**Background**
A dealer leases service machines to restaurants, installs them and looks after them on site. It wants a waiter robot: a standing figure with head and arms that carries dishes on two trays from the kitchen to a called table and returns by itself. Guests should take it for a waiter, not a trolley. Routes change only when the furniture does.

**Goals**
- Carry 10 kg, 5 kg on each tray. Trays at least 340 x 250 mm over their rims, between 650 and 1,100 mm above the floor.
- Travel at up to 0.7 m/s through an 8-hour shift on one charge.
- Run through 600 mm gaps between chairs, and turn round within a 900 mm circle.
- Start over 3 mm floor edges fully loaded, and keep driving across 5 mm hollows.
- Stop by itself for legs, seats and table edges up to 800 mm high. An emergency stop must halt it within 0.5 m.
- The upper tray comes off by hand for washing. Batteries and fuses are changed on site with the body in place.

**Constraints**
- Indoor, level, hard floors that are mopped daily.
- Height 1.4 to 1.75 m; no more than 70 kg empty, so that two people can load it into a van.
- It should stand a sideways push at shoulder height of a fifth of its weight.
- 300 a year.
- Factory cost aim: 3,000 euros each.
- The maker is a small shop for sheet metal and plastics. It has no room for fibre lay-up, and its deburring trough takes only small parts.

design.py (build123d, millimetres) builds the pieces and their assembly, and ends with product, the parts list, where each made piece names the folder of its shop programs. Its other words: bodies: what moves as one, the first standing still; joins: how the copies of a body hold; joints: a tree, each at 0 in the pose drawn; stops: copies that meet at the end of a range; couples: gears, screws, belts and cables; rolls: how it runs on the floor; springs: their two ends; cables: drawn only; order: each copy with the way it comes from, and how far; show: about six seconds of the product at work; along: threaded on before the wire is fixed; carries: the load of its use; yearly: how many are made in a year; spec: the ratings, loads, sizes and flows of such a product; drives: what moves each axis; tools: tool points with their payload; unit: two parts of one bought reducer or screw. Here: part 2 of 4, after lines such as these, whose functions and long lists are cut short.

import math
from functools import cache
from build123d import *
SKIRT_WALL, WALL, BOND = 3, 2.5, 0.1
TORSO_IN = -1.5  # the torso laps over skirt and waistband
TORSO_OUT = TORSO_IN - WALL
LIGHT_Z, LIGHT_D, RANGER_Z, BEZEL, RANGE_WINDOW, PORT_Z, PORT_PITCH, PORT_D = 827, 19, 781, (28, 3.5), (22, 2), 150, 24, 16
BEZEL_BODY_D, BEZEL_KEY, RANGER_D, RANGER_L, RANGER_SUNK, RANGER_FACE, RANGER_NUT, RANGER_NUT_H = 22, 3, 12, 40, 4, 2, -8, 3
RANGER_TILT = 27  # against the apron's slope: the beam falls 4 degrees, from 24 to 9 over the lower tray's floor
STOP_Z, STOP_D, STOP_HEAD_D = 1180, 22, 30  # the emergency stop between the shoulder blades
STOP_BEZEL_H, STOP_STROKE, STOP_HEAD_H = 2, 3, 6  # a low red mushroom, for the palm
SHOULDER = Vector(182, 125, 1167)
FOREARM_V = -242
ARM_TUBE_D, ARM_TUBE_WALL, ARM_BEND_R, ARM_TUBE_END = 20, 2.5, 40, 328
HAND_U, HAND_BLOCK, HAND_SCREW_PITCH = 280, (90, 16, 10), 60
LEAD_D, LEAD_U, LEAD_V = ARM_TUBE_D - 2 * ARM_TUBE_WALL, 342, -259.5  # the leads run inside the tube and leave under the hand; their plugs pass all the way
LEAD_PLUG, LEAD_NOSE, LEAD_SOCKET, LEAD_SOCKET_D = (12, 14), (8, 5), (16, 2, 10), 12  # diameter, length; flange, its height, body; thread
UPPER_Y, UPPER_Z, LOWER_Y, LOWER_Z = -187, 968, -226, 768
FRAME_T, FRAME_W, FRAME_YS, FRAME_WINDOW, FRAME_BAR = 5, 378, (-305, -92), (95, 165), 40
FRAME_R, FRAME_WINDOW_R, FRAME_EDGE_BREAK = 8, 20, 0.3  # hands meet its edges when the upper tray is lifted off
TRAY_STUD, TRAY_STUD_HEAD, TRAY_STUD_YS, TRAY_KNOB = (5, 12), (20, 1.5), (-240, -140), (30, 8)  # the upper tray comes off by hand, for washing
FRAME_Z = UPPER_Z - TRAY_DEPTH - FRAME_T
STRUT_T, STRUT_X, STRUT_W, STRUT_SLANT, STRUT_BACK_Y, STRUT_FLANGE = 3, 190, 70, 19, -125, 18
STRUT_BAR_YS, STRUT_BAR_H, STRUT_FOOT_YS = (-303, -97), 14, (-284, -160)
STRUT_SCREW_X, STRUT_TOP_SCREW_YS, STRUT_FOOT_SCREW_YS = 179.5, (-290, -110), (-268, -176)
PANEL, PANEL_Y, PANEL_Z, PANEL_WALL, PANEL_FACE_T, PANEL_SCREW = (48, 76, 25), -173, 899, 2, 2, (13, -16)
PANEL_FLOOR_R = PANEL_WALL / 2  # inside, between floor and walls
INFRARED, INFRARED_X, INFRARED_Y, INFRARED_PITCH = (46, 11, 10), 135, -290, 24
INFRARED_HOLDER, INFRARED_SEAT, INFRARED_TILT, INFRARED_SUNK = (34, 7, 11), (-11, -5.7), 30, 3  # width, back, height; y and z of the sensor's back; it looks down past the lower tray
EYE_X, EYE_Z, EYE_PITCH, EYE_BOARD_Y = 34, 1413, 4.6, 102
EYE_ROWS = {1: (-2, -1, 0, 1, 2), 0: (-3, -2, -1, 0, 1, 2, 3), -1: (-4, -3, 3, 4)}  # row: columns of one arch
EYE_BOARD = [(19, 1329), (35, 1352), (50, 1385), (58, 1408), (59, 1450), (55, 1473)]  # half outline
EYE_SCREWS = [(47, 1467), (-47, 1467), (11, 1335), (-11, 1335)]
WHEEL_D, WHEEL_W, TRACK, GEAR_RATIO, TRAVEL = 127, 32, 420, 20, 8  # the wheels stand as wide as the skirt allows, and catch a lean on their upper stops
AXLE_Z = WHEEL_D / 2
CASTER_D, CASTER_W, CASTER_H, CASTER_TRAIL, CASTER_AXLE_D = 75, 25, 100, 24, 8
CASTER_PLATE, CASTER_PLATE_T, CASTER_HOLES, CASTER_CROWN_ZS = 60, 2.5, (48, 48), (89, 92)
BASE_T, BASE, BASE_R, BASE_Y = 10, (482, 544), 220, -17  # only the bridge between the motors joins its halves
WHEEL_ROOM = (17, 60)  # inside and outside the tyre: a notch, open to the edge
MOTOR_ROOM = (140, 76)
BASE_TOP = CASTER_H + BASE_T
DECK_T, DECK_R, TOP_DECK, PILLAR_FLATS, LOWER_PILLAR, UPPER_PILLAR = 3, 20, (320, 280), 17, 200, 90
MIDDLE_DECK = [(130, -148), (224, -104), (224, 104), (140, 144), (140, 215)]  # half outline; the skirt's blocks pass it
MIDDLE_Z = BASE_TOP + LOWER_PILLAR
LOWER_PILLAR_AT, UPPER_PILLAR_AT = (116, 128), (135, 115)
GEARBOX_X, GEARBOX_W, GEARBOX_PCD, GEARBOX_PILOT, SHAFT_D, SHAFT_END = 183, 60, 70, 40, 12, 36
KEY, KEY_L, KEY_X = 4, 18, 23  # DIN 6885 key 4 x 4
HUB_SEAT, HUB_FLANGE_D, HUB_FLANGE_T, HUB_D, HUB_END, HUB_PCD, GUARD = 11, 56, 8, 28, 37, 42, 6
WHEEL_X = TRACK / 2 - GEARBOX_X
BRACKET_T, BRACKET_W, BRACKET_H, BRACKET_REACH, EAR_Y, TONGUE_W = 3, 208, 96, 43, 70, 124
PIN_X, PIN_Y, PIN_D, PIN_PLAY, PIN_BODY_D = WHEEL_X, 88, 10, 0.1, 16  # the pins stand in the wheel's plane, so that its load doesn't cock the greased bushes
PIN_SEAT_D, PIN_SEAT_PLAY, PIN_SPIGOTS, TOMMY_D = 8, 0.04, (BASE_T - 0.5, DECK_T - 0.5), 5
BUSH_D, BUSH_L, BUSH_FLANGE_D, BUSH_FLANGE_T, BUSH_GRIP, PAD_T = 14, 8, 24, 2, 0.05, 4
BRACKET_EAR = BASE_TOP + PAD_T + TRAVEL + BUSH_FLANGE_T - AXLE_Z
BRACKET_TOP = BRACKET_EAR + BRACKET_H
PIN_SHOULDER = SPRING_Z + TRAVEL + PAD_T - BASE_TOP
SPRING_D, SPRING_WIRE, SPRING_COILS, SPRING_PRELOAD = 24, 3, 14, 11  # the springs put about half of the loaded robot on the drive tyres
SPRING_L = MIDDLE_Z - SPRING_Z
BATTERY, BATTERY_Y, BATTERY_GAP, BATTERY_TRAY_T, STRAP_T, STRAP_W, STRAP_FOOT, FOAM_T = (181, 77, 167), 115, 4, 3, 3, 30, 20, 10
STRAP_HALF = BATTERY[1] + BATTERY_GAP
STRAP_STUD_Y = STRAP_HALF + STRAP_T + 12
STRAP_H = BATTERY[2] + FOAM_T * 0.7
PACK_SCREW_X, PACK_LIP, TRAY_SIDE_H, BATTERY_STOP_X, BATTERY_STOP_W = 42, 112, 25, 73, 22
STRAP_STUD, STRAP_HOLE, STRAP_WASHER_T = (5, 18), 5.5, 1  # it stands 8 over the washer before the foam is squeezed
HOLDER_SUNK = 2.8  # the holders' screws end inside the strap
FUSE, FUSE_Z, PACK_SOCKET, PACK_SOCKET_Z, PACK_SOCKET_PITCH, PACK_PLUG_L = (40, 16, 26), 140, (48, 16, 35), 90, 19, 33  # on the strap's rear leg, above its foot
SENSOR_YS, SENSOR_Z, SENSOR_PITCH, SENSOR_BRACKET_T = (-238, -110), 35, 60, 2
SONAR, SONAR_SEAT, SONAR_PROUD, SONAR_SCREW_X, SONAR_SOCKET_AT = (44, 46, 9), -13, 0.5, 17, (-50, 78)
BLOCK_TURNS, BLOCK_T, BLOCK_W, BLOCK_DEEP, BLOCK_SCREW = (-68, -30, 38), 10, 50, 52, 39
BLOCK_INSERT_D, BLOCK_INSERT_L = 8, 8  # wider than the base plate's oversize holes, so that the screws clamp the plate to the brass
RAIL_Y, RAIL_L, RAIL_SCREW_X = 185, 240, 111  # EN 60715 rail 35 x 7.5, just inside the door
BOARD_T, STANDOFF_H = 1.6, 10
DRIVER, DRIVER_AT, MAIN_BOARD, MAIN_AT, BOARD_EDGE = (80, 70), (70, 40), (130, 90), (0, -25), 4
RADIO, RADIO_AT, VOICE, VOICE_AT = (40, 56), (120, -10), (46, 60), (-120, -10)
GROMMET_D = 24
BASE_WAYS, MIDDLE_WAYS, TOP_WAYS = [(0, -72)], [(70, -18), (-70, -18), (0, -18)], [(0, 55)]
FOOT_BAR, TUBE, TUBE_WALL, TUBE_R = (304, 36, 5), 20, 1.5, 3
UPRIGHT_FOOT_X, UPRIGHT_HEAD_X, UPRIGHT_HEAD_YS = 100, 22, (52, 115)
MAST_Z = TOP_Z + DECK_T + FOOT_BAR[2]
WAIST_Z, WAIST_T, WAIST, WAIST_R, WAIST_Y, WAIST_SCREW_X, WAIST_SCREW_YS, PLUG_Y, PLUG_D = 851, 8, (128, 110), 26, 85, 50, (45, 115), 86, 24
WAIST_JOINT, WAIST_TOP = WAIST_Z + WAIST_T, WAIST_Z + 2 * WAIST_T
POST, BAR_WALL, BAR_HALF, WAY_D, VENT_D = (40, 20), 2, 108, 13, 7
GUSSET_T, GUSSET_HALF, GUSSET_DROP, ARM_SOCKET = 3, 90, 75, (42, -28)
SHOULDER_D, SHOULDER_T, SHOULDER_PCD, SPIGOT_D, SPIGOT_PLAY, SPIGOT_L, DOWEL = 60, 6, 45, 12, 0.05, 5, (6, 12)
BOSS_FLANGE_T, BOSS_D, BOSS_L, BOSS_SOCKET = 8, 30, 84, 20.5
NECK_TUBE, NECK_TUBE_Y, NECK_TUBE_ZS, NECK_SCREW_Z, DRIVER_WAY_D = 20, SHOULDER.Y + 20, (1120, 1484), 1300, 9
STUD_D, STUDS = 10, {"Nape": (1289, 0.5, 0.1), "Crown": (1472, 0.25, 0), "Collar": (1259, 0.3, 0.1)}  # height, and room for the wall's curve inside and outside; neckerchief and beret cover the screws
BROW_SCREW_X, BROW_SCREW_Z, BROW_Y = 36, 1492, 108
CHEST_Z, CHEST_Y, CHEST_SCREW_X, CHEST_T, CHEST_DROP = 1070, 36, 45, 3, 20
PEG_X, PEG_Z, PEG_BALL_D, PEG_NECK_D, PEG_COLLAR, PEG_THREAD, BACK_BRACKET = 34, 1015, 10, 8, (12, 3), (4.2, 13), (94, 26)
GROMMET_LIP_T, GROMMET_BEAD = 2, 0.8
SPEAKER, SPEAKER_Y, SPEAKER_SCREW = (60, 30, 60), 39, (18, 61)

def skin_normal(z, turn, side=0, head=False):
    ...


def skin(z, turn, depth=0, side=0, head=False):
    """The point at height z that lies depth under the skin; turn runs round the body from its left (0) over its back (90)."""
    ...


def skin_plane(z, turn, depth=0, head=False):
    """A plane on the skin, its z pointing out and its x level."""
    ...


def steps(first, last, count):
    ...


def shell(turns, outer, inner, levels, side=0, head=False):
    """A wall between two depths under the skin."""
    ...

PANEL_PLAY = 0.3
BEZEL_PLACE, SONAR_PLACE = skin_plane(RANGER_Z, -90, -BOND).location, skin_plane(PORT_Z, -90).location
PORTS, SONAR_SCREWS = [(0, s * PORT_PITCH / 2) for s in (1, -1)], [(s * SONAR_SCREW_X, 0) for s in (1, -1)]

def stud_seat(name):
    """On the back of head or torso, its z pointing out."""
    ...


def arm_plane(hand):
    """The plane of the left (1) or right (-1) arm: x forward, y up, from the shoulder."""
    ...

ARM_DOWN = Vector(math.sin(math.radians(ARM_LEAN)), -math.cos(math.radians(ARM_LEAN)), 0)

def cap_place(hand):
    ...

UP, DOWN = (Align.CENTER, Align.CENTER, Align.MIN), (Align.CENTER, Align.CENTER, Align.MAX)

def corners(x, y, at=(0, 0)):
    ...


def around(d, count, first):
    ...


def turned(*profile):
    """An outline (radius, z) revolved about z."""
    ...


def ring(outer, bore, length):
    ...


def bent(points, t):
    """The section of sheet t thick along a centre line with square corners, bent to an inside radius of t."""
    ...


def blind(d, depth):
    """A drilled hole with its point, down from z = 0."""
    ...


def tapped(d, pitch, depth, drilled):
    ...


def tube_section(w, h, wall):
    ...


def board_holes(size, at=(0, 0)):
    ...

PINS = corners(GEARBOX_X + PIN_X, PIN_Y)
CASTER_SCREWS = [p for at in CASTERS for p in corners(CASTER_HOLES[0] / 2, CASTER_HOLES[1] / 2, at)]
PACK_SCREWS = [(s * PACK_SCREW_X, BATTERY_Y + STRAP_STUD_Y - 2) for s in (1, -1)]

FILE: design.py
HOLDER_SCREW_ZS = (FUSE_Z, PACK_SOCKET_Z + PACK_SOCKET_PITCH / 2, PACK_SOCKET_Z - PACK_SOCKET_PITCH / 2)
SENSOR_BRACKET_SCREWS = [(s * 15, y + 18) for y in SENSOR_YS for s in (1, -1)]
DRIVERS = [(s * DRIVER_AT[0], DRIVER_AT[1]) for s in (1, -1)]
MIDDLE_STANDOFFS = [p for at in DRIVERS for p in board_holes(DRIVER, at)]
TOP_STANDOFFS = [*board_holes(MAIN_BOARD, MAIN_AT), *board_holes(RADIO, RADIO_AT)[::3], *board_holes(VOICE, VOICE_AT)[::3]]
RAIL_SCREWS = [(s * RAIL_SCREW_X, RAIL_Y) for s in (1, -1)]


def block_depth(turn):
    """Its edge is square, and the wall leans."""
    return SKIRT_WALL + BOND + abs(skin_normal(BASE_TOP + BLOCK_T / 2, turn).Z) * BLOCK_T / 2


def block_plane(turn):
    """On the inside of the hem: x along the wall, y inward."""
    p, n = skin(BASE_TOP + BLOCK_T / 2, turn, block_depth(turn)), skin_normal(BASE_TOP + BLOCK_T / 2, turn)
    return Plane((p.X, p.Y, BASE_TOP + BLOCK_T / 2), x_dir=(-n.Y, n.X, 0), z_dir=(0, 0, 1))


def block_places(turn):
    """The block on the right is the one on the left turned over."""
    return [block_plane(turn).location, block_plane(180 - turn).location * Rot(0, 180, 0)]


BLOCK_SCREWS = [tuple((place * Pos(0, BLOCK_SCREW)).position)[:2] for turn in BLOCK_TURNS for place in block_places(turn)]


def make_skirt_block(turn):
    wall = [block_plane(turn).to_local_coords(skin(BASE_TOP + BLOCK_T / 2, turn + t, block_depth(turn))) for t in (-math.degrees(BLOCK_W / 2 / 280), 0, math.degrees(BLOCK_W / 2 / 280))]
    with BuildPart() as part:
        with BuildSketch():
            with BuildLine():
                ThreePointArc(*((p.X, p.Y) for p in wall))
                Polyline((wall[2].X, wall[2].Y), (13, BLOCK_DEEP), (-13, BLOCK_DEEP), (wall[0].X, wall[0].Y))
            make_face()
            with Locations((0, BLOCK_SCREW)):
                Circle(BLOCK_INSERT_D / 2, mode=Mode.SUBTRACT)
        extrude(amount=BLOCK_T / 2, both=True)
    return part.part


def make_base_plate():
    with BuildPart() as part:
        with BuildSketch() as plan:
            with Locations((0, BASE_Y)):
                RectangleRounded(*BASE, BASE_R)
            for s in (1, -1):
                with Locations((s * (TRACK + WHEEL_ROOM[1] - WHEEL_ROOM[0]) / 2, 0)):
                    RectangleRounded(WHEEL_W + sum(WHEEL_ROOM), WHEEL_D + 12, 6, mode=Mode.SUBTRACT)
                with Locations((s * (GEARBOX_X + 6 - MOTOR_ROOM[0] / 2), 0)):
                    RectangleRounded(*MOTOR_ROOM, 6, mode=Mode.SUBTRACT)
            for places, d in ((corners(*LOWER_PILLAR_AT), 9), (PINS, PIN_SEAT_D), (SENSOR_BRACKET_SCREWS, 4), (PACK_SCREWS, 5), (CASTER_SCREWS, 6), (BLOCK_SCREWS, 6.6), (BASE_WAYS, GROMMET_D)):
                with Locations(*places):
                    Circle(d / 2, mode=Mode.SUBTRACT)
        extrude(amount=BASE_T)
    return part.part


def deck(half, holes):
    with BuildPart() as part:
        with BuildSketch() as plan:
            Polygon(*half, *((-x, y) for x, y in half[::-1]), align=None)
            fillet(plan.vertices(), DECK_R)
            for places, d in holes:
                with Locations(*places):
                    Circle(d / 2, mode=Mode.SUBTRACT)
        extrude(amount=DECK_T)
    return part.part


def make_middle_deck():
    return deck(MIDDLE_DECK, ((corners(*LOWER_PILLAR_AT) + corners(*UPPER_PILLAR_AT), 9), (PINS, PIN_SEAT_D), (MIDDLE_STANDOFFS, 4.2), (RAIL_SCREWS, 5.4), (MIDDLE_WAYS, GROMMET_D)))


def make_top_deck():
    return deck(corners(TOP_DECK[0] / 2, TOP_DECK[1] / 2)[::2], ((corners(*UPPER_PILLAR_AT), 9), (TOP_STANDOFFS, 4.2), ([SONAR_SOCKET_AT], WAY_D), (TOP_WAYS, GROMMET_D)))


PILLAR_TAP, PIN_TAP, STUD_TAP, CHAMFER = (8, 1.25, 18, 23), (5, 0.8, 18, 22), (10, 14), 0.5


def make_pillar(length):
    """Hexagon bar, so that a spanner holds it."""
    with BuildPart() as part:
        with BuildSketch():
            RegularPolygon(PILLAR_FLATS / 2, 6, major_radius=False)
        extrude(amount=length)
        land = PILLAR_FLATS / 2 - CHAMFER
        add(turned((0, 0), (land, 0), (land + 3, 3), (land + 3, length - 3), (land, length), (0, length)), mode=Mode.INTERSECT)
        with Locations(Pos(0, 0, length), Rot(180, 0, 0)):
            add(tapped(*PILLAR_TAP), mode=Mode.SUBTRACT)
    return part.part


TOMMY_Z = LOWER_PILLAR - 35


def make_guide_pin():
    """A spigot at each end stands in a reamed hole; a bar through the cross hole holds it against its screws."""
    low, high = PIN_SPIGOTS
    with BuildPart() as part:
        with Locations((0, 0, -low)):
            Cylinder((PIN_SEAT_D - PIN_SEAT_PLAY) / 2, low + LOWER_PILLAR + high, align=UP)
        chamfer(part.edges().filter_by(GeomType.CIRCLE), CHAMFER)
        Cylinder((PIN_D - PIN_PLAY) / 2, PIN_SHOULDER, align=UP)
        with Locations((0, 0, PIN_SHOULDER)):
            Cylinder(PIN_BODY_D / 2, LOWER_PILLAR - PIN_SHOULDER, align=UP)
        with Locations(Pos(0, 0, LOWER_PILLAR + high), Pos(0, 0, -low) * Rot(180, 0, 0)):
            add(tapped(*PIN_TAP), mode=Mode.SUBTRACT)
        with Locations(Plane((0, 0, TOMMY_Z), z_dir=(1, 0, 0))):
            Cylinder(TOMMY_D / 2, PIN_BODY_D + 2, mode=Mode.SUBTRACT)
    return part.part


def make_guide_bush():
    with BuildPart() as part:
        Cylinder(BUSH_FLANGE_D / 2, BUSH_FLANGE_T, align=DOWN)
        Cylinder((BUSH_D + BUSH_GRIP) / 2, BUSH_L, align=UP)
        chamfer(part.edges().sort_by(Axis.Z)[-1], CHAMFER)
        Cylinder(PIN_D / 2, 40, mode=Mode.SUBTRACT)
    return part.part


def make_stop_pad():
    with BuildPart() as part:
        with BuildSketch():
            Circle(PIN_BODY_D / 2 + 0.5)
            Circle(PIN_D / 2 - 0.3, mode=Mode.SUBTRACT)
        extrude(amount=PAD_T)
    return part.part


def make_spring():
    return ring(SPRING_D, SPRING_D - 2 * SPRING_WIRE, SPRING_L)


def make_motor_bracket():
    """On the gearbox's face: x outward, z up; its top reaches over the tyre, and an ear stands before and behind it."""
    t = BRACKET_T
    top, low, root = BRACKET_TOP - t / 2, BRACKET_EAR + t / 2, BRACKET_EAR + 10
    with BuildPart() as part:
        with BuildSketch(Plane.XZ):
            add(bent([(BRACKET_REACH, top), (t / 2, top), (t / 2, low), (BRACKET_REACH, low)], t))
        extrude(amount=BRACKET_W / 2, both=True)
        with Locations((t / 2, 0, root)):
            Box(100, 2 * EAR_Y, 30, align=DOWN, mode=Mode.SUBTRACT)
            Box(t, TONGUE_W, root + GEARBOX_W / 2 + 4, align=DOWN)
        with BuildSketch(Plane.YZ):
            Circle(GEARBOX_PILOT / 2 + 0.15)
            with PolarLocations(GEARBOX_PCD / 2, 4, 45):
                Circle(2.75)
        extrude(amount=t, mode=Mode.SUBTRACT)
        with Locations((PIN_X, PIN_Y), (PIN_X, -PIN_Y)):
            Cylinder(BUSH_D / 2, 3 * BRACKET_TOP, mode=Mode.SUBTRACT)
    return part.part


def make_hub():
    """Along z from the gearbox's face; its rim reaches back over the seal and keeps hair out."""
    with BuildPart() as part:
        with Locations((0, 0, HUB_SEAT - GUARD)):
            Cylinder(HUB_FLANGE_D / 2, GUARD + HUB_FLANGE_T, align=UP)
            Cylinder(HUB_D / 2 - 0.025, HUB_END - HUB_SEAT + GUARD, align=UP)
            Cylinder(HUB_FLANGE_D / 2 - 3, GUARD, align=UP, mode=Mode.SUBTRACT)
        chamfer(part.edges().sort_by(Axis.Z)[-1], CHAMFER)
        Cylinder(SHAFT_D / 2, 100, mode=Mode.SUBTRACT)  # 12 H7
        Box(SHAFT_D / 2 + 1.8, KEY, 100, align=(Align.MIN, Align.CENTER, Align.CENTER), mode=Mode.SUBTRACT)
        with PolarLocations(HUB_PCD / 2, 4, 45):
            Cylinder(2.5, 100, mode=Mode.SUBTRACT)
    return part.part


def make_end_washer():
    with BuildPart() as part:
        with BuildSketch():
            Circle(11)
            Circle(2.75, mode=Mode.SUBTRACT)
        extrude(amount=BRACKET_T)
    return part.part


def make_strap_stud():
    """Pressed into the tray from below, until its head is flush."""
    d, length = STRAP_STUD
    return turned((0, 0), (d / 2, 0), (d / 2, length - CHAMFER), (d / 2 - CHAMFER, length), (0, length))


def make_battery_tray():
    """A drawer: with two screws out of its rear lip, the whole pack slides through the doorway. Its sides and four stops hold the cases clear of the strap."""
    t, end = BATTERY_TRAY_T, STRAP_HALF + STRAP_T + STRAP_FOOT
    trough = lambda half: bent([(-half, TRAY_SIDE_H), (-half, t / 2), (half, t / 2), (half, TRAY_SIDE_H)], t)
    with BuildPart() as part:
        with BuildSketch(Plane.XZ):
            add(trough(BATTERY[0] / 2 + 1.5 * t))
        extrude(amount=BATTERY[1], both=True)
        for x in (BATTERY_STOP_X, -BATTERY_STOP_X):
            with BuildSketch(Plane.YZ.offset(x)):
                add(trough(BATTERY[1] + 1.5 * t))
            extrude(amount=BATTERY_STOP_W / 2, both=True)
        with BuildSketch():
            RectangleRounded(STRAP_W + 6, 2 * end, 4)
            RectangleRounded(PACK_LIP, end, 8, align=(Align.CENTER, Align.MIN))
        extrude(amount=t)
        with Locations(*((x, y - BATTERY_Y) for x, y in PACK_SCREWS)):
            Cylinder(2.75, 10, mode=Mode.SUBTRACT)
        with Locations((0, STRAP_STUD_Y), (0, -STRAP_STUD_Y)):
            Cylinder(STRAP_STUD[0] / 2, 10, mode=Mode.SUBTRACT)
    return part.part


def make_battery_strap():
    t, y = STRAP_T, STRAP_HALF + STRAP_T / 2
    half = [(y + t / 2 + STRAP_FOOT, t / 2), (y, t / 2), (y, STRAP_H + t / 2)]
    with BuildPart() as part:
        with BuildSketch(Plane.YZ):
            add(bent(half + [(-y, z) for y, z in half[::-1]], t))
        extrude(amount=STRAP_W / 2, both=True)
        with Locations((0, STRAP_STUD_Y), (0, -STRAP_STUD_Y)):
            Cylinder(STRAP_HOLE / 2, 10, mode=Mode.SUBTRACT)
        with Locations(*(Plane((0, y, z), z_dir=(0, 1, 0)) for z in HOLDER_SCREW_ZS)):
            Cylinder(1.5, 10, mode=Mode.SUBTRACT)
    return part.part


def make_battery_pad():
    with BuildPart() as part:
        with BuildSketch():
            RectangleRounded(STRAP_W, 2 * STRAP_HALF - 12, 3)
        extrude(amount=FOAM_T)
    return part.part


def make_sensor_bracket():
    """Aluminium, so that it leaves the tape's field alone; the slots set the gap to the floor."""
    t, drop = SENSOR_BRACKET_T, CASTER_H - SENSOR_Z
    with BuildPart() as part:
        with BuildSketch(Plane.YZ):
            add(bent([(t / 2, -drop - 10), (t / 2, -t / 2), (26, -t / 2)], t))
        extrude(amount=SENSOR_PITCH / 2 + 10, both=True)
        with BuildSketch(Plane.XZ):
            with Locations((SENSOR_PITCH / 2, -drop), (-SENSOR_PITCH / 2, -drop)):
                SlotCenterToCenter(6, 4.5, rotation=90)
        extrude(amount=-t, mode=Mode.SUBTRACT)
        with Locations((15, 18), (-15, 18)):
            Cylinder(2.25, 10, mode=Mode.SUBTRACT)
    return part.part


def make_ultrasonic_bracket():
    """Bonded behind the apron: it holds the sensor square to the skin, 15 degrees up, with both faces flush."""
    with BuildPart() as part:
        add(shell(steps(-98, -82, 8), SKIRT_WALL + 2 * BOND, 20, steps(PORT_Z - 30, PORT_Z + 30, 6), -1))
        with Locations(SONAR_PLACE * Pos(0, 0, SONAR_SEAT)):
            Box(SONAR[0] + 2, SONAR[1] + 2, 20, align=UP, mode=Mode.INTERSECT)
            with Locations(*PORTS):
                Cylinder(PORT_D / 2 + PANEL_PLAY, 40, mode=Mode.SUBTRACT)
            with Locations(*SONAR_SCREWS):
                Cylinder(1.2, 8, align=UP, mode=Mode.SUBTRACT)
    return part.part


RANGER_AIM = Pos(0, 0, -RANGER_SUNK) * Rot(RANGER_TILT, 0, 0)


def make_range_bezel():
    """It lies flat on the apron, a key keeps it upright, and its slanted bore aims the sensor along the lower tray. One nut is bonded to its back, and a second locks it."""
    with BuildPart() as part:
        Cylinder(BEZEL_BODY_D / 2, 24, align=DOWN)
        split(bisect_by=Plane(RANGER_AIM).offset(RANGER_NUT))
        Cylinder(BEZEL[0] / 2, BEZEL[1], align=UP)
        chamfer(part.edges().sort_by(Axis.Z)[-1], 1)
        with Locations((0, BEZEL_BODY_D / 2)):
            Cylinder((BEZEL_KEY - PANEL_PLAY) / 2, SKIRT_WALL, align=DOWN)
        with Locations((0, 0, BEZEL[1])):
            Cylinder((RANGE_WINDOW[0] + PANEL_PLAY) / 2, RANGE_WINDOW[1], align=DOWN, mode=Mode.SUBTRACT)
        with Locations(RANGER_AIM):
            Cylinder((RANGER_D + PANEL_PLAY) / 2, 40, mode=Mode.SUBTRACT)
    return part.part


def make_range_window():
    """Dark acrylic that passes infrared."""
    with BuildPart() as part:
        with BuildSketch():
            Circle(RANGE_WINDOW[0] / 2)
        extrude(amount=RANGE_WINDOW[1])
    return part.part


def make_board(size, holes=4):
    with BuildPart() as part:
        with BuildSketch():
            RectangleRounded(*size, 3)
            with Locations(*board_holes(size)[::1 if holes == 4 else 3]):
                Circle(1.6, mode=Mode.SUBTRACT)
        extrude(amount=BOARD_T)
    return part.part


EYE_OUTLINE = [(x, z - EYE_Z) for x, z in EYE_BOARD] + [(-x, z - EYE_Z) for x, z in EYE_BOARD[::-1]]
EYE_LEDS = [(s * EYE_X + column * EYE_PITCH, row * EYE_PITCH) for s in (-1, 1) for row, columns in EYE_ROWS.items() for column in columns]


def make_eye_board():
    with BuildPart() as part:
        with BuildSketch():
            Polygon(*EYE_OUTLINE, align=None)
            with Locations(*((x, z - EYE_Z) for x, z in EYE_SCREWS)):
                Circle(1.6, mode=Mode.SUBTRACT)
        extrude(amount=BOARD_T)
    return part.part


# ---------------------------------------------------------------- mast, shoulder frame and arm frames
WAIST_SCREWS = [(s * WAIST_SCREW_X, y) for y in WAIST_SCREW_YS for s in (1, -1)]
SPEAKER_SCREWS = [(s * SPEAKER_SCREW[0], SPEAKER_SCREW[1]) for s in (1, -1)]
SHOULDER_SCREWS, DOWEL_AT = around(SHOULDER_PCD, 3, 90), (0, -SHOULDER_PCD / 2)


def make_mast_foot():
    with BuildPart() as part:
        with BuildSketch():
            RectangleRounded(*FOOT_BAR[:2], 8)
            with Locations((UPPER_PILLAR_AT[0], 0), (-UPPER_PILLAR_AT[0], 0)):
                Circle(4.5, mode=Mode.SUBTRACT)
            with Locations((UPRIGHT_FOOT_X, 0), (-UPRIGHT_FOOT_X, 0)):
                Circle(VENT_D / 2, mode=Mode.SUBTRACT)  # vents for welding
        extrude(amount=FOOT_BAR[2])
    return part.part


def upright_line(hand, rear):
    return Vector(hand * UPRIGHT_FOOT_X, UPPER_PILLAR_AT[1] * (1 if rear else -1), MAST_Z), Vector(hand * UPRIGHT_HEAD_X, UPRIGHT_HEAD_YS[rear], WAIST_Z)


def upright_size(rear):
    """Length and mitre."""
    foot, head = upright_line(1, rear)
    return (head - foot).length, (head - foot).get_angle(Vector(0, 0, 1))


def upright_place(hand, rear):
    foot, head = upright_line(hand, rear)
    return Plane(foot, x_dir=(head - foot).cross(Vector(0, 0, 1)).cross(head - foot), z_dir=head - foot).location


def make_upright(rear):
    length, mitre = upright_size(rear)
    level_way = Vector(math.sin(math.radians(mitre)), 0, math.cos(math.radians(mitre)))
    with BuildPart() as part:
        with BuildSketch(Plane.XY.offset(-TUBE)):
            add(tube_section(TUBE, TUBE, TUBE_WALL))
        extrude(amount=length + 2 * TUBE)
        split(bisect_by=Plane((0, 0, 0), z_dir=level_way))
        split(bisect_by=Plane((0, 0, length), z_dir=-level_way))
    return part.part


def make_waist_plate(upper):
    with BuildPart() as part:
        with BuildSketch():
            RectangleRounded(*WAIST, WAIST_R)  # it passes the waistband
            holes = ((WAIST_SCREWS, 9), ([(0, PLUG_Y)], PLUG_D + PANEL_PLAY), (SPEAKER_SCREWS, 4), ([(0, SHOULDER.Y)], VENT_D)) if upper else ((WAIST_SCREWS, 8), ([(0, PLUG_Y)], PLUG_D + 12))
            for places, d in holes:
                with Locations(*((x, y - WAIST_Y) for x, y in places)):
                    Circle(d / 2, mode=Mode.SUBTRACT)
        extrude(amount=WAIST_T)
    return part.part


POST_L = SHOULDER.Z - TUBE / 2 - WAIST_TOP


def make_post():
    with BuildPart() as part:
        with BuildSketch():
            add(tube_section(*POST, BAR_WALL))
        extrude(amount=POST_L)
    return part.part


def make_shoulder_bar():
    with BuildPart() as part:
        with BuildSketch(Plane.YZ):
            add(tube_section(TUBE, TUBE, BAR_WALL))
        extrude(amount=BAR_HALF, both=True)
    return part.part

def make_shoulder_gusset():
    """On the front of post and shoulder bar, from the bar's axis."""
    half = [(GUSSET_HALF, TUBE / 2 - TUBE_R), (GUSSET_HALF, -TUBE / 2), (POST[0] / 2 - TUBE_R, -GUSSET_DROP)]
    with BuildPart() as part:
        with BuildSketch() as outline:
            Polygon(*half[::-1], *((-x, y) for x, y in half), align=None)
            fillet(outline.vertices(), 3)
            with Locations(*((s * ARM_SOCKET[0], ARM_SOCKET[1]) for s in (1, -1))):
                Circle(WAY_D / 2, mode=Mode.SUBTRACT)
        extrude(amount=GUSSET_T)
    return part.part


def make_back_bracket():
    """On the back of the post; its grommets take the ball studs of the torso's back."""
    with BuildPart() as part:
        with BuildSketch():
            RectangleRounded(*BACK_BRACKET, 6)
            with GridLocations(2 * PEG_X, 0, 2, 1):
                Circle(WAY_D / 2, mode=Mode.SUBTRACT)
        extrude(amount=GUSSET_T)
    return part.part


def make_shoulder_plate():
    """The holes for spigot and dowel are reamed after welding: they set the hands level."""
    with BuildPart() as part:
        with BuildSketch():
            Circle(SHOULDER_D / 2)
            Circle(SPIGOT_D / 2, mode=Mode.SUBTRACT)
            with Locations(DOWEL_AT):
                Circle((DOWEL[0] + SPIGOT_PLAY) / 2, mode=Mode.SUBTRACT)
            with Locations(*SHOULDER_SCREWS):
                Circle(3.3, mode=Mode.SUBTRACT)
        extrude(amount=SHOULDER_T)
    return part.part


def make_neck_tube():
    with BuildPart() as part:
        with BuildSketch():
            add(tube_section(NECK_TUBE, NECK_TUBE, TUBE_WALL))
        extrude(amount=NECK_TUBE_ZS[1] - NECK_TUBE_ZS[0])
        with Locations(Plane((0, 0, NECK_SCREW_Z - NECK_TUBE_ZS[0]), z_dir=(0, 1, 0))):
            Cylinder(2.25, 40, mode=Mode.SUBTRACT)
            Cylinder(DRIVER_WAY_D / 2, 20, align=UP, mode=Mode.SUBTRACT)
    return part.part


def stud_place(name):
    return stud_seat(name).offset(-WALL - STUDS[name][1])


def stud_size(name):
    """Length to the neck tube's back, and mitre."""
    place = stud_place(name)
    return (place.origin.Y - NECK_TUBE_Y - NECK_TUBE / 2) / place.z_dir.Y, math.degrees(math.asin(place.z_dir.Z))


def make_stud(name):
    """It holds the back of the head or of the torso, which come off for service."""
    length, mitre = stud_size(name)
    with BuildPart() as part:
        Cylinder(STUD_D / 2, length + STUD_D, align=DOWN)
        split(bisect_by=Plane((0, 0, -length), z_dir=(-math.sin(math.radians(mitre)), 0, math.cos(math.radians(mitre)))))
        Cylinder(2, STUD_TAP[0], align=DOWN, mode=Mode.SUBTRACT)
        add(blind(3.3, STUD_TAP[1]), mode=Mode.SUBTRACT)
    return part.part


def shell_bracket(screw_x, reach, tube):
    """Its flange takes two screws into a shell, and its leg is welded to the front of a tube."""
    t, half = CHEST_T, screw_x + 8
    with BuildPart() as part:
        with BuildSketch(Plane.YZ):
            add(bent([(t / 2, 8), (t / 2, t / 2 - CHEST_DROP), (reach, t / 2 - CHEST_DROP)], t))
        extrude(amount=half, both=True)
        with BuildSketch():
            Polygon((-half, 0), (half, 0), (half, 18), (tube / 2 - TUBE_R, reach), (TUBE_R - tube / 2, reach), (-half, 18), align=None)
        extrude(amount=40, both=True, mode=Mode.INTERSECT)
        with Locations(*(Plane((x, 0, 0), z_dir=(0, 1, 0)) for x in (screw_x, -screw_x))):
            Cylinder(2.25, 10, mode=Mode.SUBTRACT)
    return part.part


def make_chest_bracket():
    return shell_bracket(CHEST_SCREW_X, SHOULDER.Y - POST[1] / 2 - CHEST_Y, POST[0])


def make_brow_bracket():
    return shell_bracket(BROW_SCREW_X, NECK_TUBE_Y - NECK_TUBE / 2 - BROW_Y, NECK_TUBE)


BOSS_X = BAR_HALF + SHOULDER_T


def make_shoulder_boss():
    """Along z from the shoulder plate, outward; the arm tube leaves toward -y."""
    with BuildPart() as part:
        Cylinder(SHOULDER_D / 2, BOSS_FLANGE_T, align=UP)
        Cylinder(BOSS_D / 2, BOSS_L, align=UP)
        Cylinder((SPIGOT_D - SPIGOT_PLAY) / 2, SPIGOT_L, align=DOWN)
        chamfer([part.edges().sort_by(Axis.Z)[k] for k in (0, -1)], CHAMFER)
        with Locations(*SHOULDER_SCREWS):
            Cylinder(3, 40, mode=Mode.SUBTRACT)
        with Locations(DOWEL_AT):
            Cylinder(DOWEL[0] / 2, 40, mode=Mode.SUBTRACT)  # 6 H7
        with Locations(Plane((0, -BOSS_D / 2, SHOULDER.X - BOSS_X), z_dir=(0, -1, 0))):
            add(blind(BOSS_SOCKET, BOSS_D / 2 - 3), mode=Mode.SUBTRACT)
            Cylinder(LEAD_D / 2, BOSS_D + 1, align=DOWN, mode=Mode.SUBTRACT)  # the leads' way into the tube
    return part.part


ARM_TUBE_START = 4
ELBOW = ARM_DOWN * (FOREARM_V / ARM_DOWN.Y)


def make_arm_tube():
    with BuildPart() as part:
        with BuildLine():
            FilletPolyline(ARM_DOWN * ARM_TUBE_START, ELBOW, (ARM_TUBE_END, FOREARM_V), radius=ARM_BEND_R)
        with BuildSketch(Plane(ARM_DOWN * ARM_TUBE_START, z_dir=ARM_DOWN)):
            Circle(ARM_TUBE_D / 2)
            Circle(ARM_TUBE_D / 2 - ARM_TUBE_WALL, mode=Mode.SUBTRACT)
        sweep()
    return part.part


def make_hand_block():
    with BuildPart() as part:
        with BuildSketch():
            RectangleRounded(*HAND_BLOCK[:2], 2)
            with GridLocations(HAND_SCREW_PITCH, 0, 2, 1):
                Circle(2.5, mode=Mode.SUBTRACT)
        extrude(amount=HAND_BLOCK[2])
    return part.part


def hand_place(hand):
    return arm_plane(hand).location * Pos(HAND_U, FOREARM_V + ARM_TUBE_D / 2) * Rot(-90, 0, 0)


HAND_SCREWS = [tuple((hand_place(hand) * Pos(s * HAND_SCREW_PITCH / 2, 0)).position)[:2] for hand in (1, -1) for s in (1, -1)]

# ---------------------------------------------------------------- rack
STRUT_TOP_SCREWS = [(s * STRUT_SCREW_X, y) for s in (1, -1) for y in STRUT_TOP_SCREW_YS]
STRUT_FOOT_SCREWS = [(s * STRUT_SCREW_X, y) for s in (1, -1) for y in STRUT_FOOT_SCREW_YS]
INFRARED_SCREWS = [(s * INFRARED_X + k * INFRARED_PITCH / 2, INFRARED_Y) for s in (1, -1) for k in (1, -1)]
INFRARED_HOLES = [(s * INFRARED_PITCH / 2, 0) for s in (1, -1)]
INFRARED_AIM = Pos(0, *INFRARED_SEAT) * Rot(90 + INFRARED_TILT, 0, 0)
TRAY_STUDS = [(0, y) for y in TRAY_STUD_YS]
COUNTERSINK = 11.2  # ISO 10642 M5


def make_tray_frame():
    with BuildPart() as part:
        with BuildSketch():
            with Locations((0, sum(FRAME_YS) / 2)):
                RectangleRounded(FRAME_W, FRAME_YS[1] - FRAME_YS[0], FRAME_R)
                with GridLocations(FRAME_WINDOW[0] + FRAME_BAR, 0, 2, 1):
                    RectangleRounded(*FRAME_WINDOW, FRAME_WINDOW_R, mode=Mode.SUBTRACT)
            for places, d in ((STRUT_TOP_SCREWS, 4), (INFRARED_SCREWS, 3), (TRAY_STUDS, TRAY_STUD_HEAD[0] + 0.5)):
                with Locations(*places):
                    Circle(d / 2, mode=Mode.SUBTRACT)
        extrude(amount=-FRAME_T)
        with Locations(*HAND_SCREWS):
            add(turned((0, 0), (0, -FRAME_T), (3.3, -FRAME_T), (3.3, 3.3 - COUNTERSINK / 2), (COUNTERSINK / 2, 0)), mode=Mode.SUBTRACT)
    return part.part


def make_infrared_holder():
    """Under the tray frame; its front leans, so that the sensor looks down."""
    width, back, high = INFRARED_HOLDER
    with BuildPart() as part:
        with BuildSketch():
            with Locations((0, back)):
                RectangleRounded(width, 30, 3, align=(Align.CENTER, Align.MAX))
            with Locations(*INFRARED_HOLES):
                Circle(1.7, mode=Mode.SUBTRACT)
        extrude(amount=-high)
        split(bisect_by=Plane(INFRARED_AIM), keep=Keep.BOTTOM)
        with Locations(INFRARED_AIM):
            with Locations(*INFRARED_HOLES):
                Cylinder(1.2, 6.8, align=DOWN, mode=Mode.SUBTRACT)
    return part.part


def panel_place(hand):
    """On the strut's outer face: z outward, y up along the strut."""
    up = Vector(0, math.sin(math.radians(STRUT_SLANT)), math.cos(math.radians(STRUT_SLANT)))
    return Plane((hand * STRUT_X, PANEL_Y, PANEL_Z), x_dir=up.cross(Vector(hand, 0, 0)), z_dir=(hand, 0, 0)).location


PANEL_SCREWS = [(s * PANEL_SCREW[0], PANEL_SCREW[1]) for s in (1, -1)]


def make_strut(hand):
    t, bar, foot = STRUT_T, FRAME_Z - STRUT_BAR_H, LOWER_Z + 8
    back = lambda z: STRUT_BACK_Y - (FRAME_Z - z) * math.tan(math.radians(STRUT_SLANT))
    throats = [(back(bar), bar), (back(bar) - STRUT_W, bar), (back(foot) - STRUT_W, foot), (back(foot), foot)]
    with BuildPart() as part:
        with BuildSketch(Plane.XZ.offset(-STRUT_BAR_YS[1])):
            add(bent([(STRUT_X - STRUT_FLANGE, FRAME_Z - t / 2), (STRUT_X - t / 2, FRAME_Z - t / 2), (STRUT_X - t / 2, LOWER_Z + t / 2), (STRUT_X - STRUT_FLANGE, LOWER_Z + t / 2)], t))
        extrude(amount=STRUT_BAR_YS[1] - STRUT_BAR_YS[0])
        with BuildSketch(Plane.YZ) as side:
            Polygon((STRUT_BAR_YS[1], FRAME_Z + 1), (STRUT_BAR_YS[0], FRAME_Z + 1), (STRUT_BAR_YS[0], bar), *throats[1:3], (STRUT_FOOT_YS[0], foot), (STRUT_FOOT_YS[0], LOWER_Z - 1),
                    (STRUT_FOOT_YS[1], LOWER_Z - 1), (STRUT_FOOT_YS[1], foot), throats[3], throats[0], (STRUT_BAR_YS[1], bar), align=None)
            for corner, radius in zip(throats, (25, 14, 30, 14)):
                fillet(side.vertices().sort_by_distance(corner)[0], radius)
        extrude(amount=STRUT_X + 1, mode=Mode.INTERSECT)
        with Locations(*((STRUT_SCREW_X, y, FRAME_Z) for y in STRUT_TOP_SCREW_YS), *((STRUT_SCREW_X, y, LOWER_Z) for y in STRUT_FOOT_SCREW_YS)):
            Cylinder(2.25, 3 * t, mode=Mode.SUBTRACT)
        with Locations(panel_place(1)):
            Cylinder(WAY_D / 2, 3 * t, mode=Mode.SUBTRACT)
            with Locations(*PANEL_SCREWS):
                Cylinder(1.7, 3 * t, mode=Mode.SUBTRACT)
        if hand < 0:
            mirror(about=Plane.YZ, mode=Mode.REPLACE)
    return part.part


def panel_body(inset, low, high):
    with BuildPart() as part:
        draft = (PANEL[2] - low) * math.tan(math.radians(1))
        with BuildSketch(Plane.XY.offset(low)):
            RectangleRounded(PANEL[0] - 2 * (inset + draft), PANEL[1] - 2 * (inset + draft), 4 - inset)
        extrude(amount=high - low, taper=-1)
    return part.part


def panel_room():
    with BuildPart() as part:
        add(panel_body(PANEL_WALL, PANEL_WALL, PANEL[2] + 1))
        fillet(part.edges().group_by(Axis.Z)[0], PANEL_FLOOR_R)
        add(panel_body(1, PANEL[2] - PANEL_FACE_T, PANEL[2] + 1))
    return part.part


def panel_holes():
    return [Solid.make_cylinder(1.15, 4, Plane((x, y, -1))) for x, y in PANEL_SCREWS]


def panel_bosses():
    """For two screws from the strut's inner side."""
    return [Pos(*p) * turned((1.15, 1), (3.1, 1), (2.95, 10), (1.25, 10), (1.15, PANEL_WALL)) for p in PANEL_SCREWS]


def make_panel_box():
    with BuildPart() as part:
        add(panel_body(0, 0, PANEL[2]))
        add(panel_room(), mode=Mode.SUBTRACT)
        add(panel_holes(), mode=Mode.SUBTRACT)
        Cylinder(WAY_D / 2, 4 * PANEL_WALL, mode=Mode.SUBTRACT)
        add(panel_bosses())
    return part.part


def make_panel_face():
    with BuildPart() as part:
        with BuildSketch():
            RectangleRounded(PANEL[0] - 2.7, PANEL[1] - 2.7, 3)
        extrude(amount=PANEL_FACE_T)
    return part.part


# ---------------------------------------------------------------- bought parts
TAILS = {"Power button": 34, "Emergency stop": 36, "Charging socket": 22}  # behind the panel
WASHER_T = 0.8  # ISO 7089 M4
CAP_HEADS = {3: (5.5, 3, 2.5), 4: (7, 4, 3), 5: (8.5, 5, 4), 6: (10, 6, 5), 8: (13, 8, 6)}  # ISO 4762: head, height, key


@cache
def make_screw(kind, d, length):
    head, high, key = {"cap": CAP_HEADS.get(d), "button": (1.9 * d, 0.55 * d, 0.6 * d), "pan": (1.87 * d, 0.8 * d, 0), "countersunk": (COUNTERSINK, 0, 3), "tapping": (1.9 * d, 0.83 * d, 0)}[kind]
    tip = [(0, -length), (0.1 * d, -length), (d / 2, 0.8 * d - length)] if kind == "tapping" else [(0, -length), (0.38 * d, -length), (d / 2, 0.12 * d - length)]
    top = {"cap": [(head / 2, 0.9 * high), (0.45 * head, high)], "button": [(head / 2, 0.15 * high), (0.4 * head, 0.6 * high), (0.22 * head, high)]}.get(kind, [(head / 2, 0.45 * high), (0.3 * head, high)])
    with BuildPart() as part:
        add(turned(*tip, *([(d / 2, (d - head) / 2), (head / 2, 0)] if kind == "countersunk" else [(d / 2, 0), (head / 2, 0), *top]), (0, high)))
        with BuildSketch(Plane.XY.offset(high)):
            if key:
                RegularPolygon(key / 2, 6, major_radius=False)
            else:
                Rectangle(0.9 * d, 0.2 * d)
                Rectangle(0.2 * d, 0.9 * d)
        extrude(amount=-0.5 * (high or 3.5), mode=Mode.SUBTRACT)
    return part.part


def make_nut(d, flats, high):
    with BuildPart() as part:
        with BuildSketch():
            RegularPolygon(flats / 2, 6, major_radius=False)
            Circle(d / 2, mode=Mode.SUBTRACT)
        extrude(amount=high)
    return part.part


def make_grommet(hole, bore, length, lip):
    return turned((bore / 2, -length), (hole / 2 - 0.5, -length), (hole / 2 + 0.1, 1 - length), (hole / 2 + 0.1, 0), (hole / 2 + lip, 0), (hole / 2 + lip / 2, GROMMET_LIP_T), (bore / 2, GROMMET_LIP_T))


def make_beaded_grommet(hole, bore, wall):
    """Its lip lies before the wall, and a bead springs out behind it."""
    r, end = hole / 2, -wall - GROMMET_LIP_T
    return turned((bore / 2, end), (r - 0.5, end), (r + GROMMET_BEAD, -wall), (r + 0.1, -wall), (r + 0.1, 0), (r + 1.5, 0), (r + 0.75, GROMMET_LIP_T), (bore / 2, GROMMET_LIP_T))


def make_ball_stud():
    """Its neck is 0.3 shorter than the grommet, so that the ball draws the collar tight."""
    (flats, high), (d, length) = PEG_COLLAR, PEG_THREAD
    centre = high + GUSSET_T + 2 * GROMMET_LIP_T - 0.3 + math.sqrt(PEG_BALL_D ** 2 - PEG_NECK_D ** 2) / 2
    with BuildPart() as part:
        with BuildSketch():
            RegularPolygon(flats / 2, 6, major_radius=False)
        extrude(amount=high)
        add(turned((0, -length), (0.1 * d, -length), (d / 2, 0.8 * d - length), (d / 2, 0), (PEG_NECK_D / 2, 0), (PEG_NECK_D / 2, centre), (0, centre)))
        with Locations((0, 0, centre)):
            Sphere(PEG_BALL_D / 2)
    return part.part


def make_tray_stud():
    """Its head is bonded under the tray, and finds its place in a hole of the frame."""
    (d, length), (head, high) = TRAY_STUD, TRAY_STUD_HEAD
    return turned((0, 0), (head / 2, 0), (head / 2, high - CHAMFER), (head / 2 - CHAMFER, high), (d / 2, high), (d / 2, high + length - CHAMFER), (d / 2 - CHAMFER, high + length), (0, high + length))


def make_tray_knob():
    with BuildPart() as part:
        with BuildSketch():
            Circle(TRAY_KNOB[0] / 2)
            Circle(TRAY_STUD[0] / 2, mode=Mode.SUBTRACT)
            with PolarLocations(TRAY_KNOB[0] / 2 + 1, 16):
                Circle(2, mode=Mode.SUBTRACT)
        extrude(amount=TRAY_KNOB[1])
    return part.part


def make_gearbox_case():
    with BuildPart() as part:
        with BuildSketch():
            RectangleRounded(GEARBOX_W, GEARBOX_W, 4)
            with PolarLocations(GEARBOX_PCD / 2, 4, 45):
                Circle(2.5, mode=Mode.SUBTRACT)
        extrude(amount=-12)
        Cylinder(GEARBOX_PILOT / 2, BRACKET_T, align=UP)
        Cylinder(GEARBOX_W / 2 - 1, 45, align=DOWN)
        add(turned((0, -45), (6, -45), (6, -41), (24, -41), (24, -24), (14, -24), (14, 3), (0, 3)), mode=Mode.SUBTRACT)
    return part.part


def make_key():
    with BuildPart() as part:
        with BuildSketch(Plane.YZ.offset(SHAFT_D / 2 - 2.5)):
            with Locations((0, KEY_X)):
                SlotOverall(KEY_L, KEY - 0.02, rotation=90)
        extrude(amount=KEY)
    return part.part


def make_output_shaft():
    r = SHAFT_D / 2 - 0.01
    with BuildPart() as part:
        add(turned((0, -31.8), (4.7, -31.8), (4.7, -40), (22, -40), (22, -25), (8, -25), (8, -24), (r, -24), (r, 4), (8.5, 4), (8.5, HUB_SEAT), (r, HUB_SEAT), (r, SHAFT_END - CHAMFER), (r - CHAMFER, SHAFT_END), (0, SHAFT_END)))
        add(make_key(), mode=Mode.SUBTRACT)
        with Locations((0, 0, SHAFT_END)):
            Cylinder(2.5, 13, align=DOWN, mode=Mode.SUBTRACT)
    return part.part


def make_motor_stator():
    with BuildPart() as part:
        add(turned((4, -113), (27.5, -113), (27.5, -45), (9.5, -45), (9.5, -52), (18.5, -52), (18.5, -105), (9.5, -105), (9.5, -111), (4, -111)))
        with Locations((27, 0, -100)):
            Box(8, 14, 12)  # the leads' outlet
    return part.part


def make_motor_rotor():
    return turned((0, -123), (9, -123), (9, -120), (2.98, -120), (2.98, -104), (7, -104), (7, -95), (18, -95), (18, -56), (2.98, -56), (2.98, -42), (4.5, -42), (4.5, -32), (0, -32))


def make_encoder():
    with BuildPart() as part:
        add(turned((0, -128), (20, -128), (20, -113), (18, -113), (18, -126), (0, -126)))
        with Locations((21, 0, -120.5)):
            Box(6, 14, 8)  # its socket
    return part.part


def make_wheel_centre():
    near, far, web = WHEEL_X - WHEEL_W / 2, WHEEL_X + WHEEL_W / 2, HUB_SEAT + HUB_FLANGE_T
    with BuildPart() as part:
        add(turned((HUB_D / 2, web), (46, web), (47, near), (52, near), (52, far), (47, far), (46, web + 8), (HUB_D / 2, web + 8)))
        with PolarLocations(HUB_PCD / 2, 4, 45):
            Cylinder(2.75, 100, mode=Mode.SUBTRACT)
        with PolarLocations(37, 8, 22.5):
            Cylinder(6, 100, mode=Mode.SUBTRACT)
    return part.part


def make_tyre():
    with BuildPart() as part:
        with Locations((0, 0, WHEEL_X)):
            Cylinder(WHEEL_D / 2, WHEEL_W)
        fillet(part.edges().filter_by(GeomType.CIRCLE), 5)
        Cylinder(52, 100, mode=Mode.SUBTRACT)
    return part.part


def make_caster_plate():
    low, high = CASTER_CROWN_ZS[0] - 0.05, CASTER_CROWN_ZS[1] + 0.05
    with BuildPart() as part:
        with BuildSketch(Plane.XY.offset(CASTER_H)):
            RectangleRounded(CASTER_PLATE, CASTER_PLATE, 6)
            with GridLocations(*CASTER_HOLES, 2, 2):
                Circle(3.3, mode=Mode.SUBTRACT)
        extrude(amount=-CASTER_PLATE_T)
        add(turned((0, low - 3), (11, low - 3), (11, low), (6, low), (6, high), (20, high), (20, CASTER_H - 1), (0, CASTER_H - 1)))  # ball races and king pin
    return part.part


def make_caster_fork():
    low, high = CASTER_CROWN_ZS
    with BuildPart() as part:
        with BuildSketch(Plane.YZ) as cheek:
            Polygon((-14, high), (-14, low - 10), (CASTER_TRAIL - 6, CASTER_D / 2 - 10), (CASTER_TRAIL + 12, CASTER_D / 2 - 10), (20, high), align=None)
            fillet(cheek.vertices().group_by(Axis.Y)[0], 8)
        extrude(amount=CASTER_W / 2 + 3, both=True)
        Box(CASTER_W + 2, 2 * CASTER_D, low, align=UP, mode=Mode.SUBTRACT)
        add(turned((0, low), (21.5, low), (21.5, high), (0, high)))
        Cylinder(6.05, 2 * CASTER_H, mode=Mode.SUBTRACT)
        with Locations(Plane((0, CASTER_TRAIL, CASTER_D / 2), z_dir=(1, 0, 0))):
            Cylinder(CASTER_AXLE_D / 2, CASTER_W + 6)
    return part.part


def make_caster_wheel():
    with BuildPart() as part:
        Cylinder(CASTER_D / 2, CASTER_W)
        fillet(part.edges().filter_by(GeomType.CIRCLE), 5)
        Cylinder(10, CASTER_W + 1.8)
        Cylinder(CASTER_AXLE_D / 2 + 0.05, 2 * CASTER_W, mode=Mode.SUBTRACT)
    return part.part


TERMINAL_X, TERMINAL_W, TERMINAL_H = 72, 13, 8


def make_battery():
    with BuildPart() as part:
        Box(*BATTERY, align=UP)
        fillet(part.edges().filter_by(Axis.Z), 4)
        with Locations((TERMINAL_X, 0, BATTERY[2]), (-TERMINAL_X, 0, BATTERY[2])):
            Box(TERMINAL_W, TERMINAL_W, TERMINAL_H, align=UP)
    return part.part


def make_pole_boot():
    """The lead leaves along y."""
    with BuildPart() as part:
        Box(TERMINAL_W + 6, TERMINAL_W + 6, TERMINAL_H + 4, align=UP)
        fillet(part.edges().group_by(Axis.Z)[-1], 2.5)
        with Locations(Plane((0, 0, TERMINAL_H / 2), z_dir=(0, 1, 0))):
            Cylinder(TERMINAL_H / 2 - 0.5, TERMINAL_W + 3, align=UP)
            Cylinder(2, TERMINAL_W + 3, align=UP, mode=Mode.SUBTRACT)
        Box(TERMINAL_W - 0.2, TERMINAL_W - 0.2, TERMINAL_H, align=UP, mode=Mode.SUBTRACT)
    return part.part


def make_strap_part(size, screws, mouth=False):
    """Fuse holder or pack socket; its back lies on y = 0."""
    with BuildPart() as part:
        Box(*size, align=(Align.CENTER, Align.MIN, Align.CENTER))
        fillet(part.edges().filter_by(Axis.Y), 2)
        with Locations(*(Plane((0, size[1], z), z_dir=(0, 1, 0)) for z in screws)):
            CounterBoreHole(1.75, 3.25, HOLDER_SUNK)
        if mouth:
            with Locations((-size[0] / 2, size[1] / 2, 0)):
                Box(30, size[1] - 6, size[2] - 6, mode=Mode.SUBTRACT)
    return part.part


def make_pack_plug():
    with BuildPart() as part:
        with Locations((-PACK_SOCKET[0] / 2, PACK_SOCKET[1] / 2, 0)):
            Box(PACK_PLUG_L, *PACK_SOCKET[1:], align=(Align.MAX, Align.CENTER, Align.CENTER))
            fillet(part.edges().filter_by(Axis.Y), 2)
            Box(30, PACK_SOCKET[1] - 5.96, PACK_SOCKET[2] - 6)  # its contacts grip
    return part.part


def make_floor_sensor(width, length):
    with BuildPart() as part:
        Box(width, length, 17, align=(Align.CENTER, Align.MAX, Align.CENTER))
        fillet(part.edges().filter_by(Axis.Z), 3)
        with Locations(*(Plane((s * SENSOR_PITCH / 2, 0, 0), z_dir=(0, -1, 0)) for s in (1, -1))):
            Cylinder(2, 10, align=UP, mode=Mode.SUBTRACT)
    return part.part


def make_rail():
    with BuildPart() as part:
        with BuildSketch(Plane.YZ):
            half = [(13.5, 0), (13.5, 6.5), (17.5, 6.5), (17.5, 7.5), (12.5, 7.5), (12.5, 1)]
            Polygon(*half, *((-y, z) for y, z in half[::-1]), align=None)
        extrude(amount=RAIL_L / 2, both=True)
        with GridLocations(2 * RAIL_SCREW_X, 0, 2, 1):
            Cylinder(2.25, 10, mode=Mode.SUBTRACT)
    return part.part


def make_rail_device(width, length, high, toggle=False):
    """Its foot clips round the lips of the rail; the terminals are on its shoulders."""
    half = [(0, 7.5), (17.5, 7.5), (17.5, 6.5), (15.5, 6.5), (15.5, 3), (length / 2, 3), (length / 2, high - 16), (length / 2 - 14, high - 16), (length / 2 - 14, high)]
    with BuildPart() as part:
        with BuildSketch(Plane.YZ):
            Polygon(*half[1:], *((-y, z) for y, z in half[:0:-1]), align=None)
        extrude(amount=width / 2, both=True)
        if toggle:
            with Locations((0, 0, high)):
                Box(12, 8, 8, align=UP)
    return part.part


def make_module(size):
    with BuildPart() as part:
        add(make_board(size, 2))
        with Locations((0, 0, BOARD_T)):
            Box(size[0] - 18, size[1] - 26, 4, align=UP)
            with GridLocations(0, size[1] - 10, 1, 2):
                Box(14, 6, 7, align=UP)  # keyed sockets
    return part.part


def make_speaker():
    with BuildPart() as part:
        Box(*SPEAKER, align=UP)
        fillet(part.edges().filter_by(Axis.Y), 5)
        with Locations((0, SPEAKER[1] / 2, 0)):
            Box(2 * SPEAKER_SCREW[0] + 12, 13, 3, align=(Align.CENTER, Align.MIN, Align.MIN))
        with Locations(*((x, y - SPEAKER_Y) for x, y in SPEAKER_SCREWS)):
            Cylinder(2.25, 10, mode=Mode.SUBTRACT)
        with Locations(Plane((0, -SPEAKER[1] / 2, SPEAKER[2] / 2), z_dir=(0, -1, 0))):
            add(turned((0, 0), (0, -5), (8, -9), (24, -1), (24, 0)), mode=Mode.SUBTRACT)
    return part.part


def lead_nose():
    """The keyed nose of a lead's plug, down from z = 0."""
    with BuildPart() as part:
        Cylinder(LEAD_NOSE[0] / 2, LEAD_NOSE[1], align=DOWN)
        split(bisect_by=Plane.YZ.offset(1 - LEAD_NOSE[0] / 2))
    return part.part


def make_lead_plug():
    with BuildPart() as part:
        Cylinder(LEAD_PLUG[0] / 2, LEAD_PLUG[1], align=UP)
        chamfer(part.edges().sort_by(Axis.Z)[-1], 1.5)
        add(lead_nose())
    return part.part


def make_lead_socket():
    flange, high, length = LEAD_SOCKET
    with BuildPart() as part:
        add(turned((0, -length), (LEAD_SOCKET_D / 2, -length), (LEAD_SOCKET_D / 2, 0), (flange / 2, 0), (flange / 2, high), (0, high)))
        with Locations((0, 0, high)):
            add(lead_nose(), mode=Mode.SUBTRACT)
    return part.part


def panel_barrel(d, length, *head):
    """It stands behind z = 0 in a round panel hole, and has a keyed socket in its tail."""
    with BuildPart() as part:
        add(turned((0, -length), (d / 2 - 2, -length), (d / 2 - 2, -14), (d / 2, -14), (d / 2, 0), *head))
        with Locations(Pos(0, 0, -length) * Rot(180, 0, 0)):
            add(lead_nose(), mode=Mode.SUBTRACT)
    return part.part


def make_panel_part(d, flange, high, length):
    """A flush button or a socket."""
    return panel_barrel(d, length, (flange / 2, 0), (flange / 2, high / 2), (flange / 2 - 1, high), (d / 2 - 2, high), (d / 2 - 2.5, high - 1), (d / 2 - 3, high - 1), (d / 2 - 3, high - 0.3), (0, high - 0.3))


def make_emergency_stop():
    r, stem, under = STOP_HEAD_D / 2, STOP_D / 2 - 2, STOP_BEZEL_H + STOP_STROKE
    with BuildPart() as part:
        add(panel_barrel(STOP_D, TAILS["Emergency stop"], (r - 2, 0), (r - 2, STOP_BEZEL_H), (stem, STOP_BEZEL_H), (stem, under), (r, under), (r, under + STOP_HEAD_H), (0, under + STOP_HEAD_H)))
        fillet(part.edges().sort_by(Axis.Z)[-1], 3)
    return part.part


def make_range_sensor():
    """Its face is at z = 0, and its keyed socket in the tail."""
    with BuildPart() as part:
        Cylinder(RANGER_D / 2, RANGER_L, align=DOWN)
        chamfer(part.edges().filter_by(GeomType.CIRCLE), CHAMFER)
        with Locations(Pos(0, 0, -RANGER_L) * Rot(180, 0, 0)):
            add(lead_nose(), mode=Mode.SUBTRACT)
    return part.part


SONAR_BACK = SONAR_SEAT - SONAR[2]


def make_ultrasonic_sensor():
    """One unit with a sender and a receiver, each with its cone in a rim; the skin is at z = 0."""
    r, face = PORT_D / 2, SONAR_PROUD
    with BuildPart() as part:
        with BuildSketch(Plane.XY.offset(SONAR_BACK)):
            RectangleRounded(*SONAR[:2], 4)
            with Locations(*SONAR_SCREWS):
                Circle(1.7, mode=Mode.SUBTRACT)
        extrude(amount=SONAR[2])
        with Locations(*PORTS):
            add(turned((0, SONAR_SEAT), (r, SONAR_SEAT), (r, face - CHAMFER), (r - CHAMFER, face), (r - 1.5, face), (r - 2, face - 1.5), (3.5, face - 1.5), (3.5, face - 0.5), (0, face - 1.5)))
        with Locations(Pos(0, 0, SONAR_BACK) * Rot(180, 0, 0)):
            add(lead_nose(), mode=Mode.SUBTRACT)
    return part.part


def make_thumb_screw():
    """DIN 464 M4 x 16."""
    return turned((0, -16), (1.5, -16), (2, -15.5), (2, 0), (4, 0), (4, 6), (7.5, 6), (8, 6.5), (8, 9), (7.5, 9.5), (0, 9.5))


INFRARED_SOCKET = Pos(-INFRARED[0] / 2, 0, INFRARED[2] / 2) * Rot(0, -90, 0)


def make_infrared_sensor():
    """It looks along z from its back, and has a keyed socket in one end."""
    with BuildPart() as part:
        Box(*INFRARED, align=UP)
        fillet(part.edges().filter_by(Axis.X), 1)
        with Locations((0, 0, INFRARED[2])):
            Box(14, 7, 1, mode=Mode.SUBTRACT)
            with Locations(*INFRARED_HOLES):
                CounterBoreHole(1.7, 3.25, INFRARED_SUNK)
        with Locations(INFRARED_SOCKET):
            add(lead_nose(), mode=Mode.SUBTRACT)
    return part.part


def make_touch_key():
    with BuildPart() as part:
        Box(PANEL[0] - 10, PANEL[1] - 14, 4, align=DOWN)
        with Locations((0, 0, -4)):
            Box(14, 8, 4, align=DOWN)  # its socket
    return part.part


def make_led():
    with BuildPart() as part:
        Cylinder(1.9, 1, align=UP)
        Cylinder(1.5, 5.1, align=UP)
        fillet(part.edges().sort_by(Axis.Z)[-1], 1.4)
    return part.part


# ---------------------------------------------------------------- where things stand
FLIP = Rot(180, 0, 0)
HANDS = (1, -1)
UNITS = [Rot(0, 0, turn) * Pos(GEARBOX_X, 0, AXLE_Z) for turn in (0, 180)]  # the two drive units lie opposite ways
AXLES = [unit * Plane((0, 0, 0), x_dir=(0, 0, 1), z_dir=(1, 0, 0)).location for unit in UNITS]
BOSSES = [cap_place(hand) * Pos(0, 0, BOSS_X - SHOULDER.X) for hand in HANDS]
EYES = Plane((0, EYE_BOARD_Y + BOARD_T, EYE_Z), x_dir=(1, 0, 0), z_dir=(0, -1, 0)).location
MIDDLE_TOP = MIDDLE_Z + DECK_T


def at(places, z, turn=Location()):
    return [Pos(x, y, z) * turn for x, y in places]


def facing(place, way):
    return Plane(place, z_dir=way).location


def seats(z, turn, flange, nut, outer=0, inner=SKIRT_WALL):
    """Where a panel part's flange meets the curved skin outside, and its nut inside."""
    plane = skin_plane(z, turn)
    reach = math.degrees(nut / (skin(z, turn + 1) - skin(z, turn)).length / 57)
    near = lambda depth, d: [p.Z for dz in steps(-0.6 * nut, 0.6 * nut, 14) for dt in steps(-0.6 * reach, 0.6 * reach, 14) if math.hypot((p := plane.to_local_coords(skin(z + dz, turn + dt, depth))).X, p.Y) <= d / 2]
    return plane.location * Pos(0, 0, max(near(outer, flange)) + 0.1), plane.location * Pos(0, 0, min(near(inner, nut)) - 0.1) * FLIP


LIGHT, RANGER = seats(LIGHT_Z, -90, 23, 25.4), BEZEL_PLACE * RANGER_AIM
STOP = seats(STOP_Z, 90, 26, 28.9, TORSO_OUT, TORSO_IN)
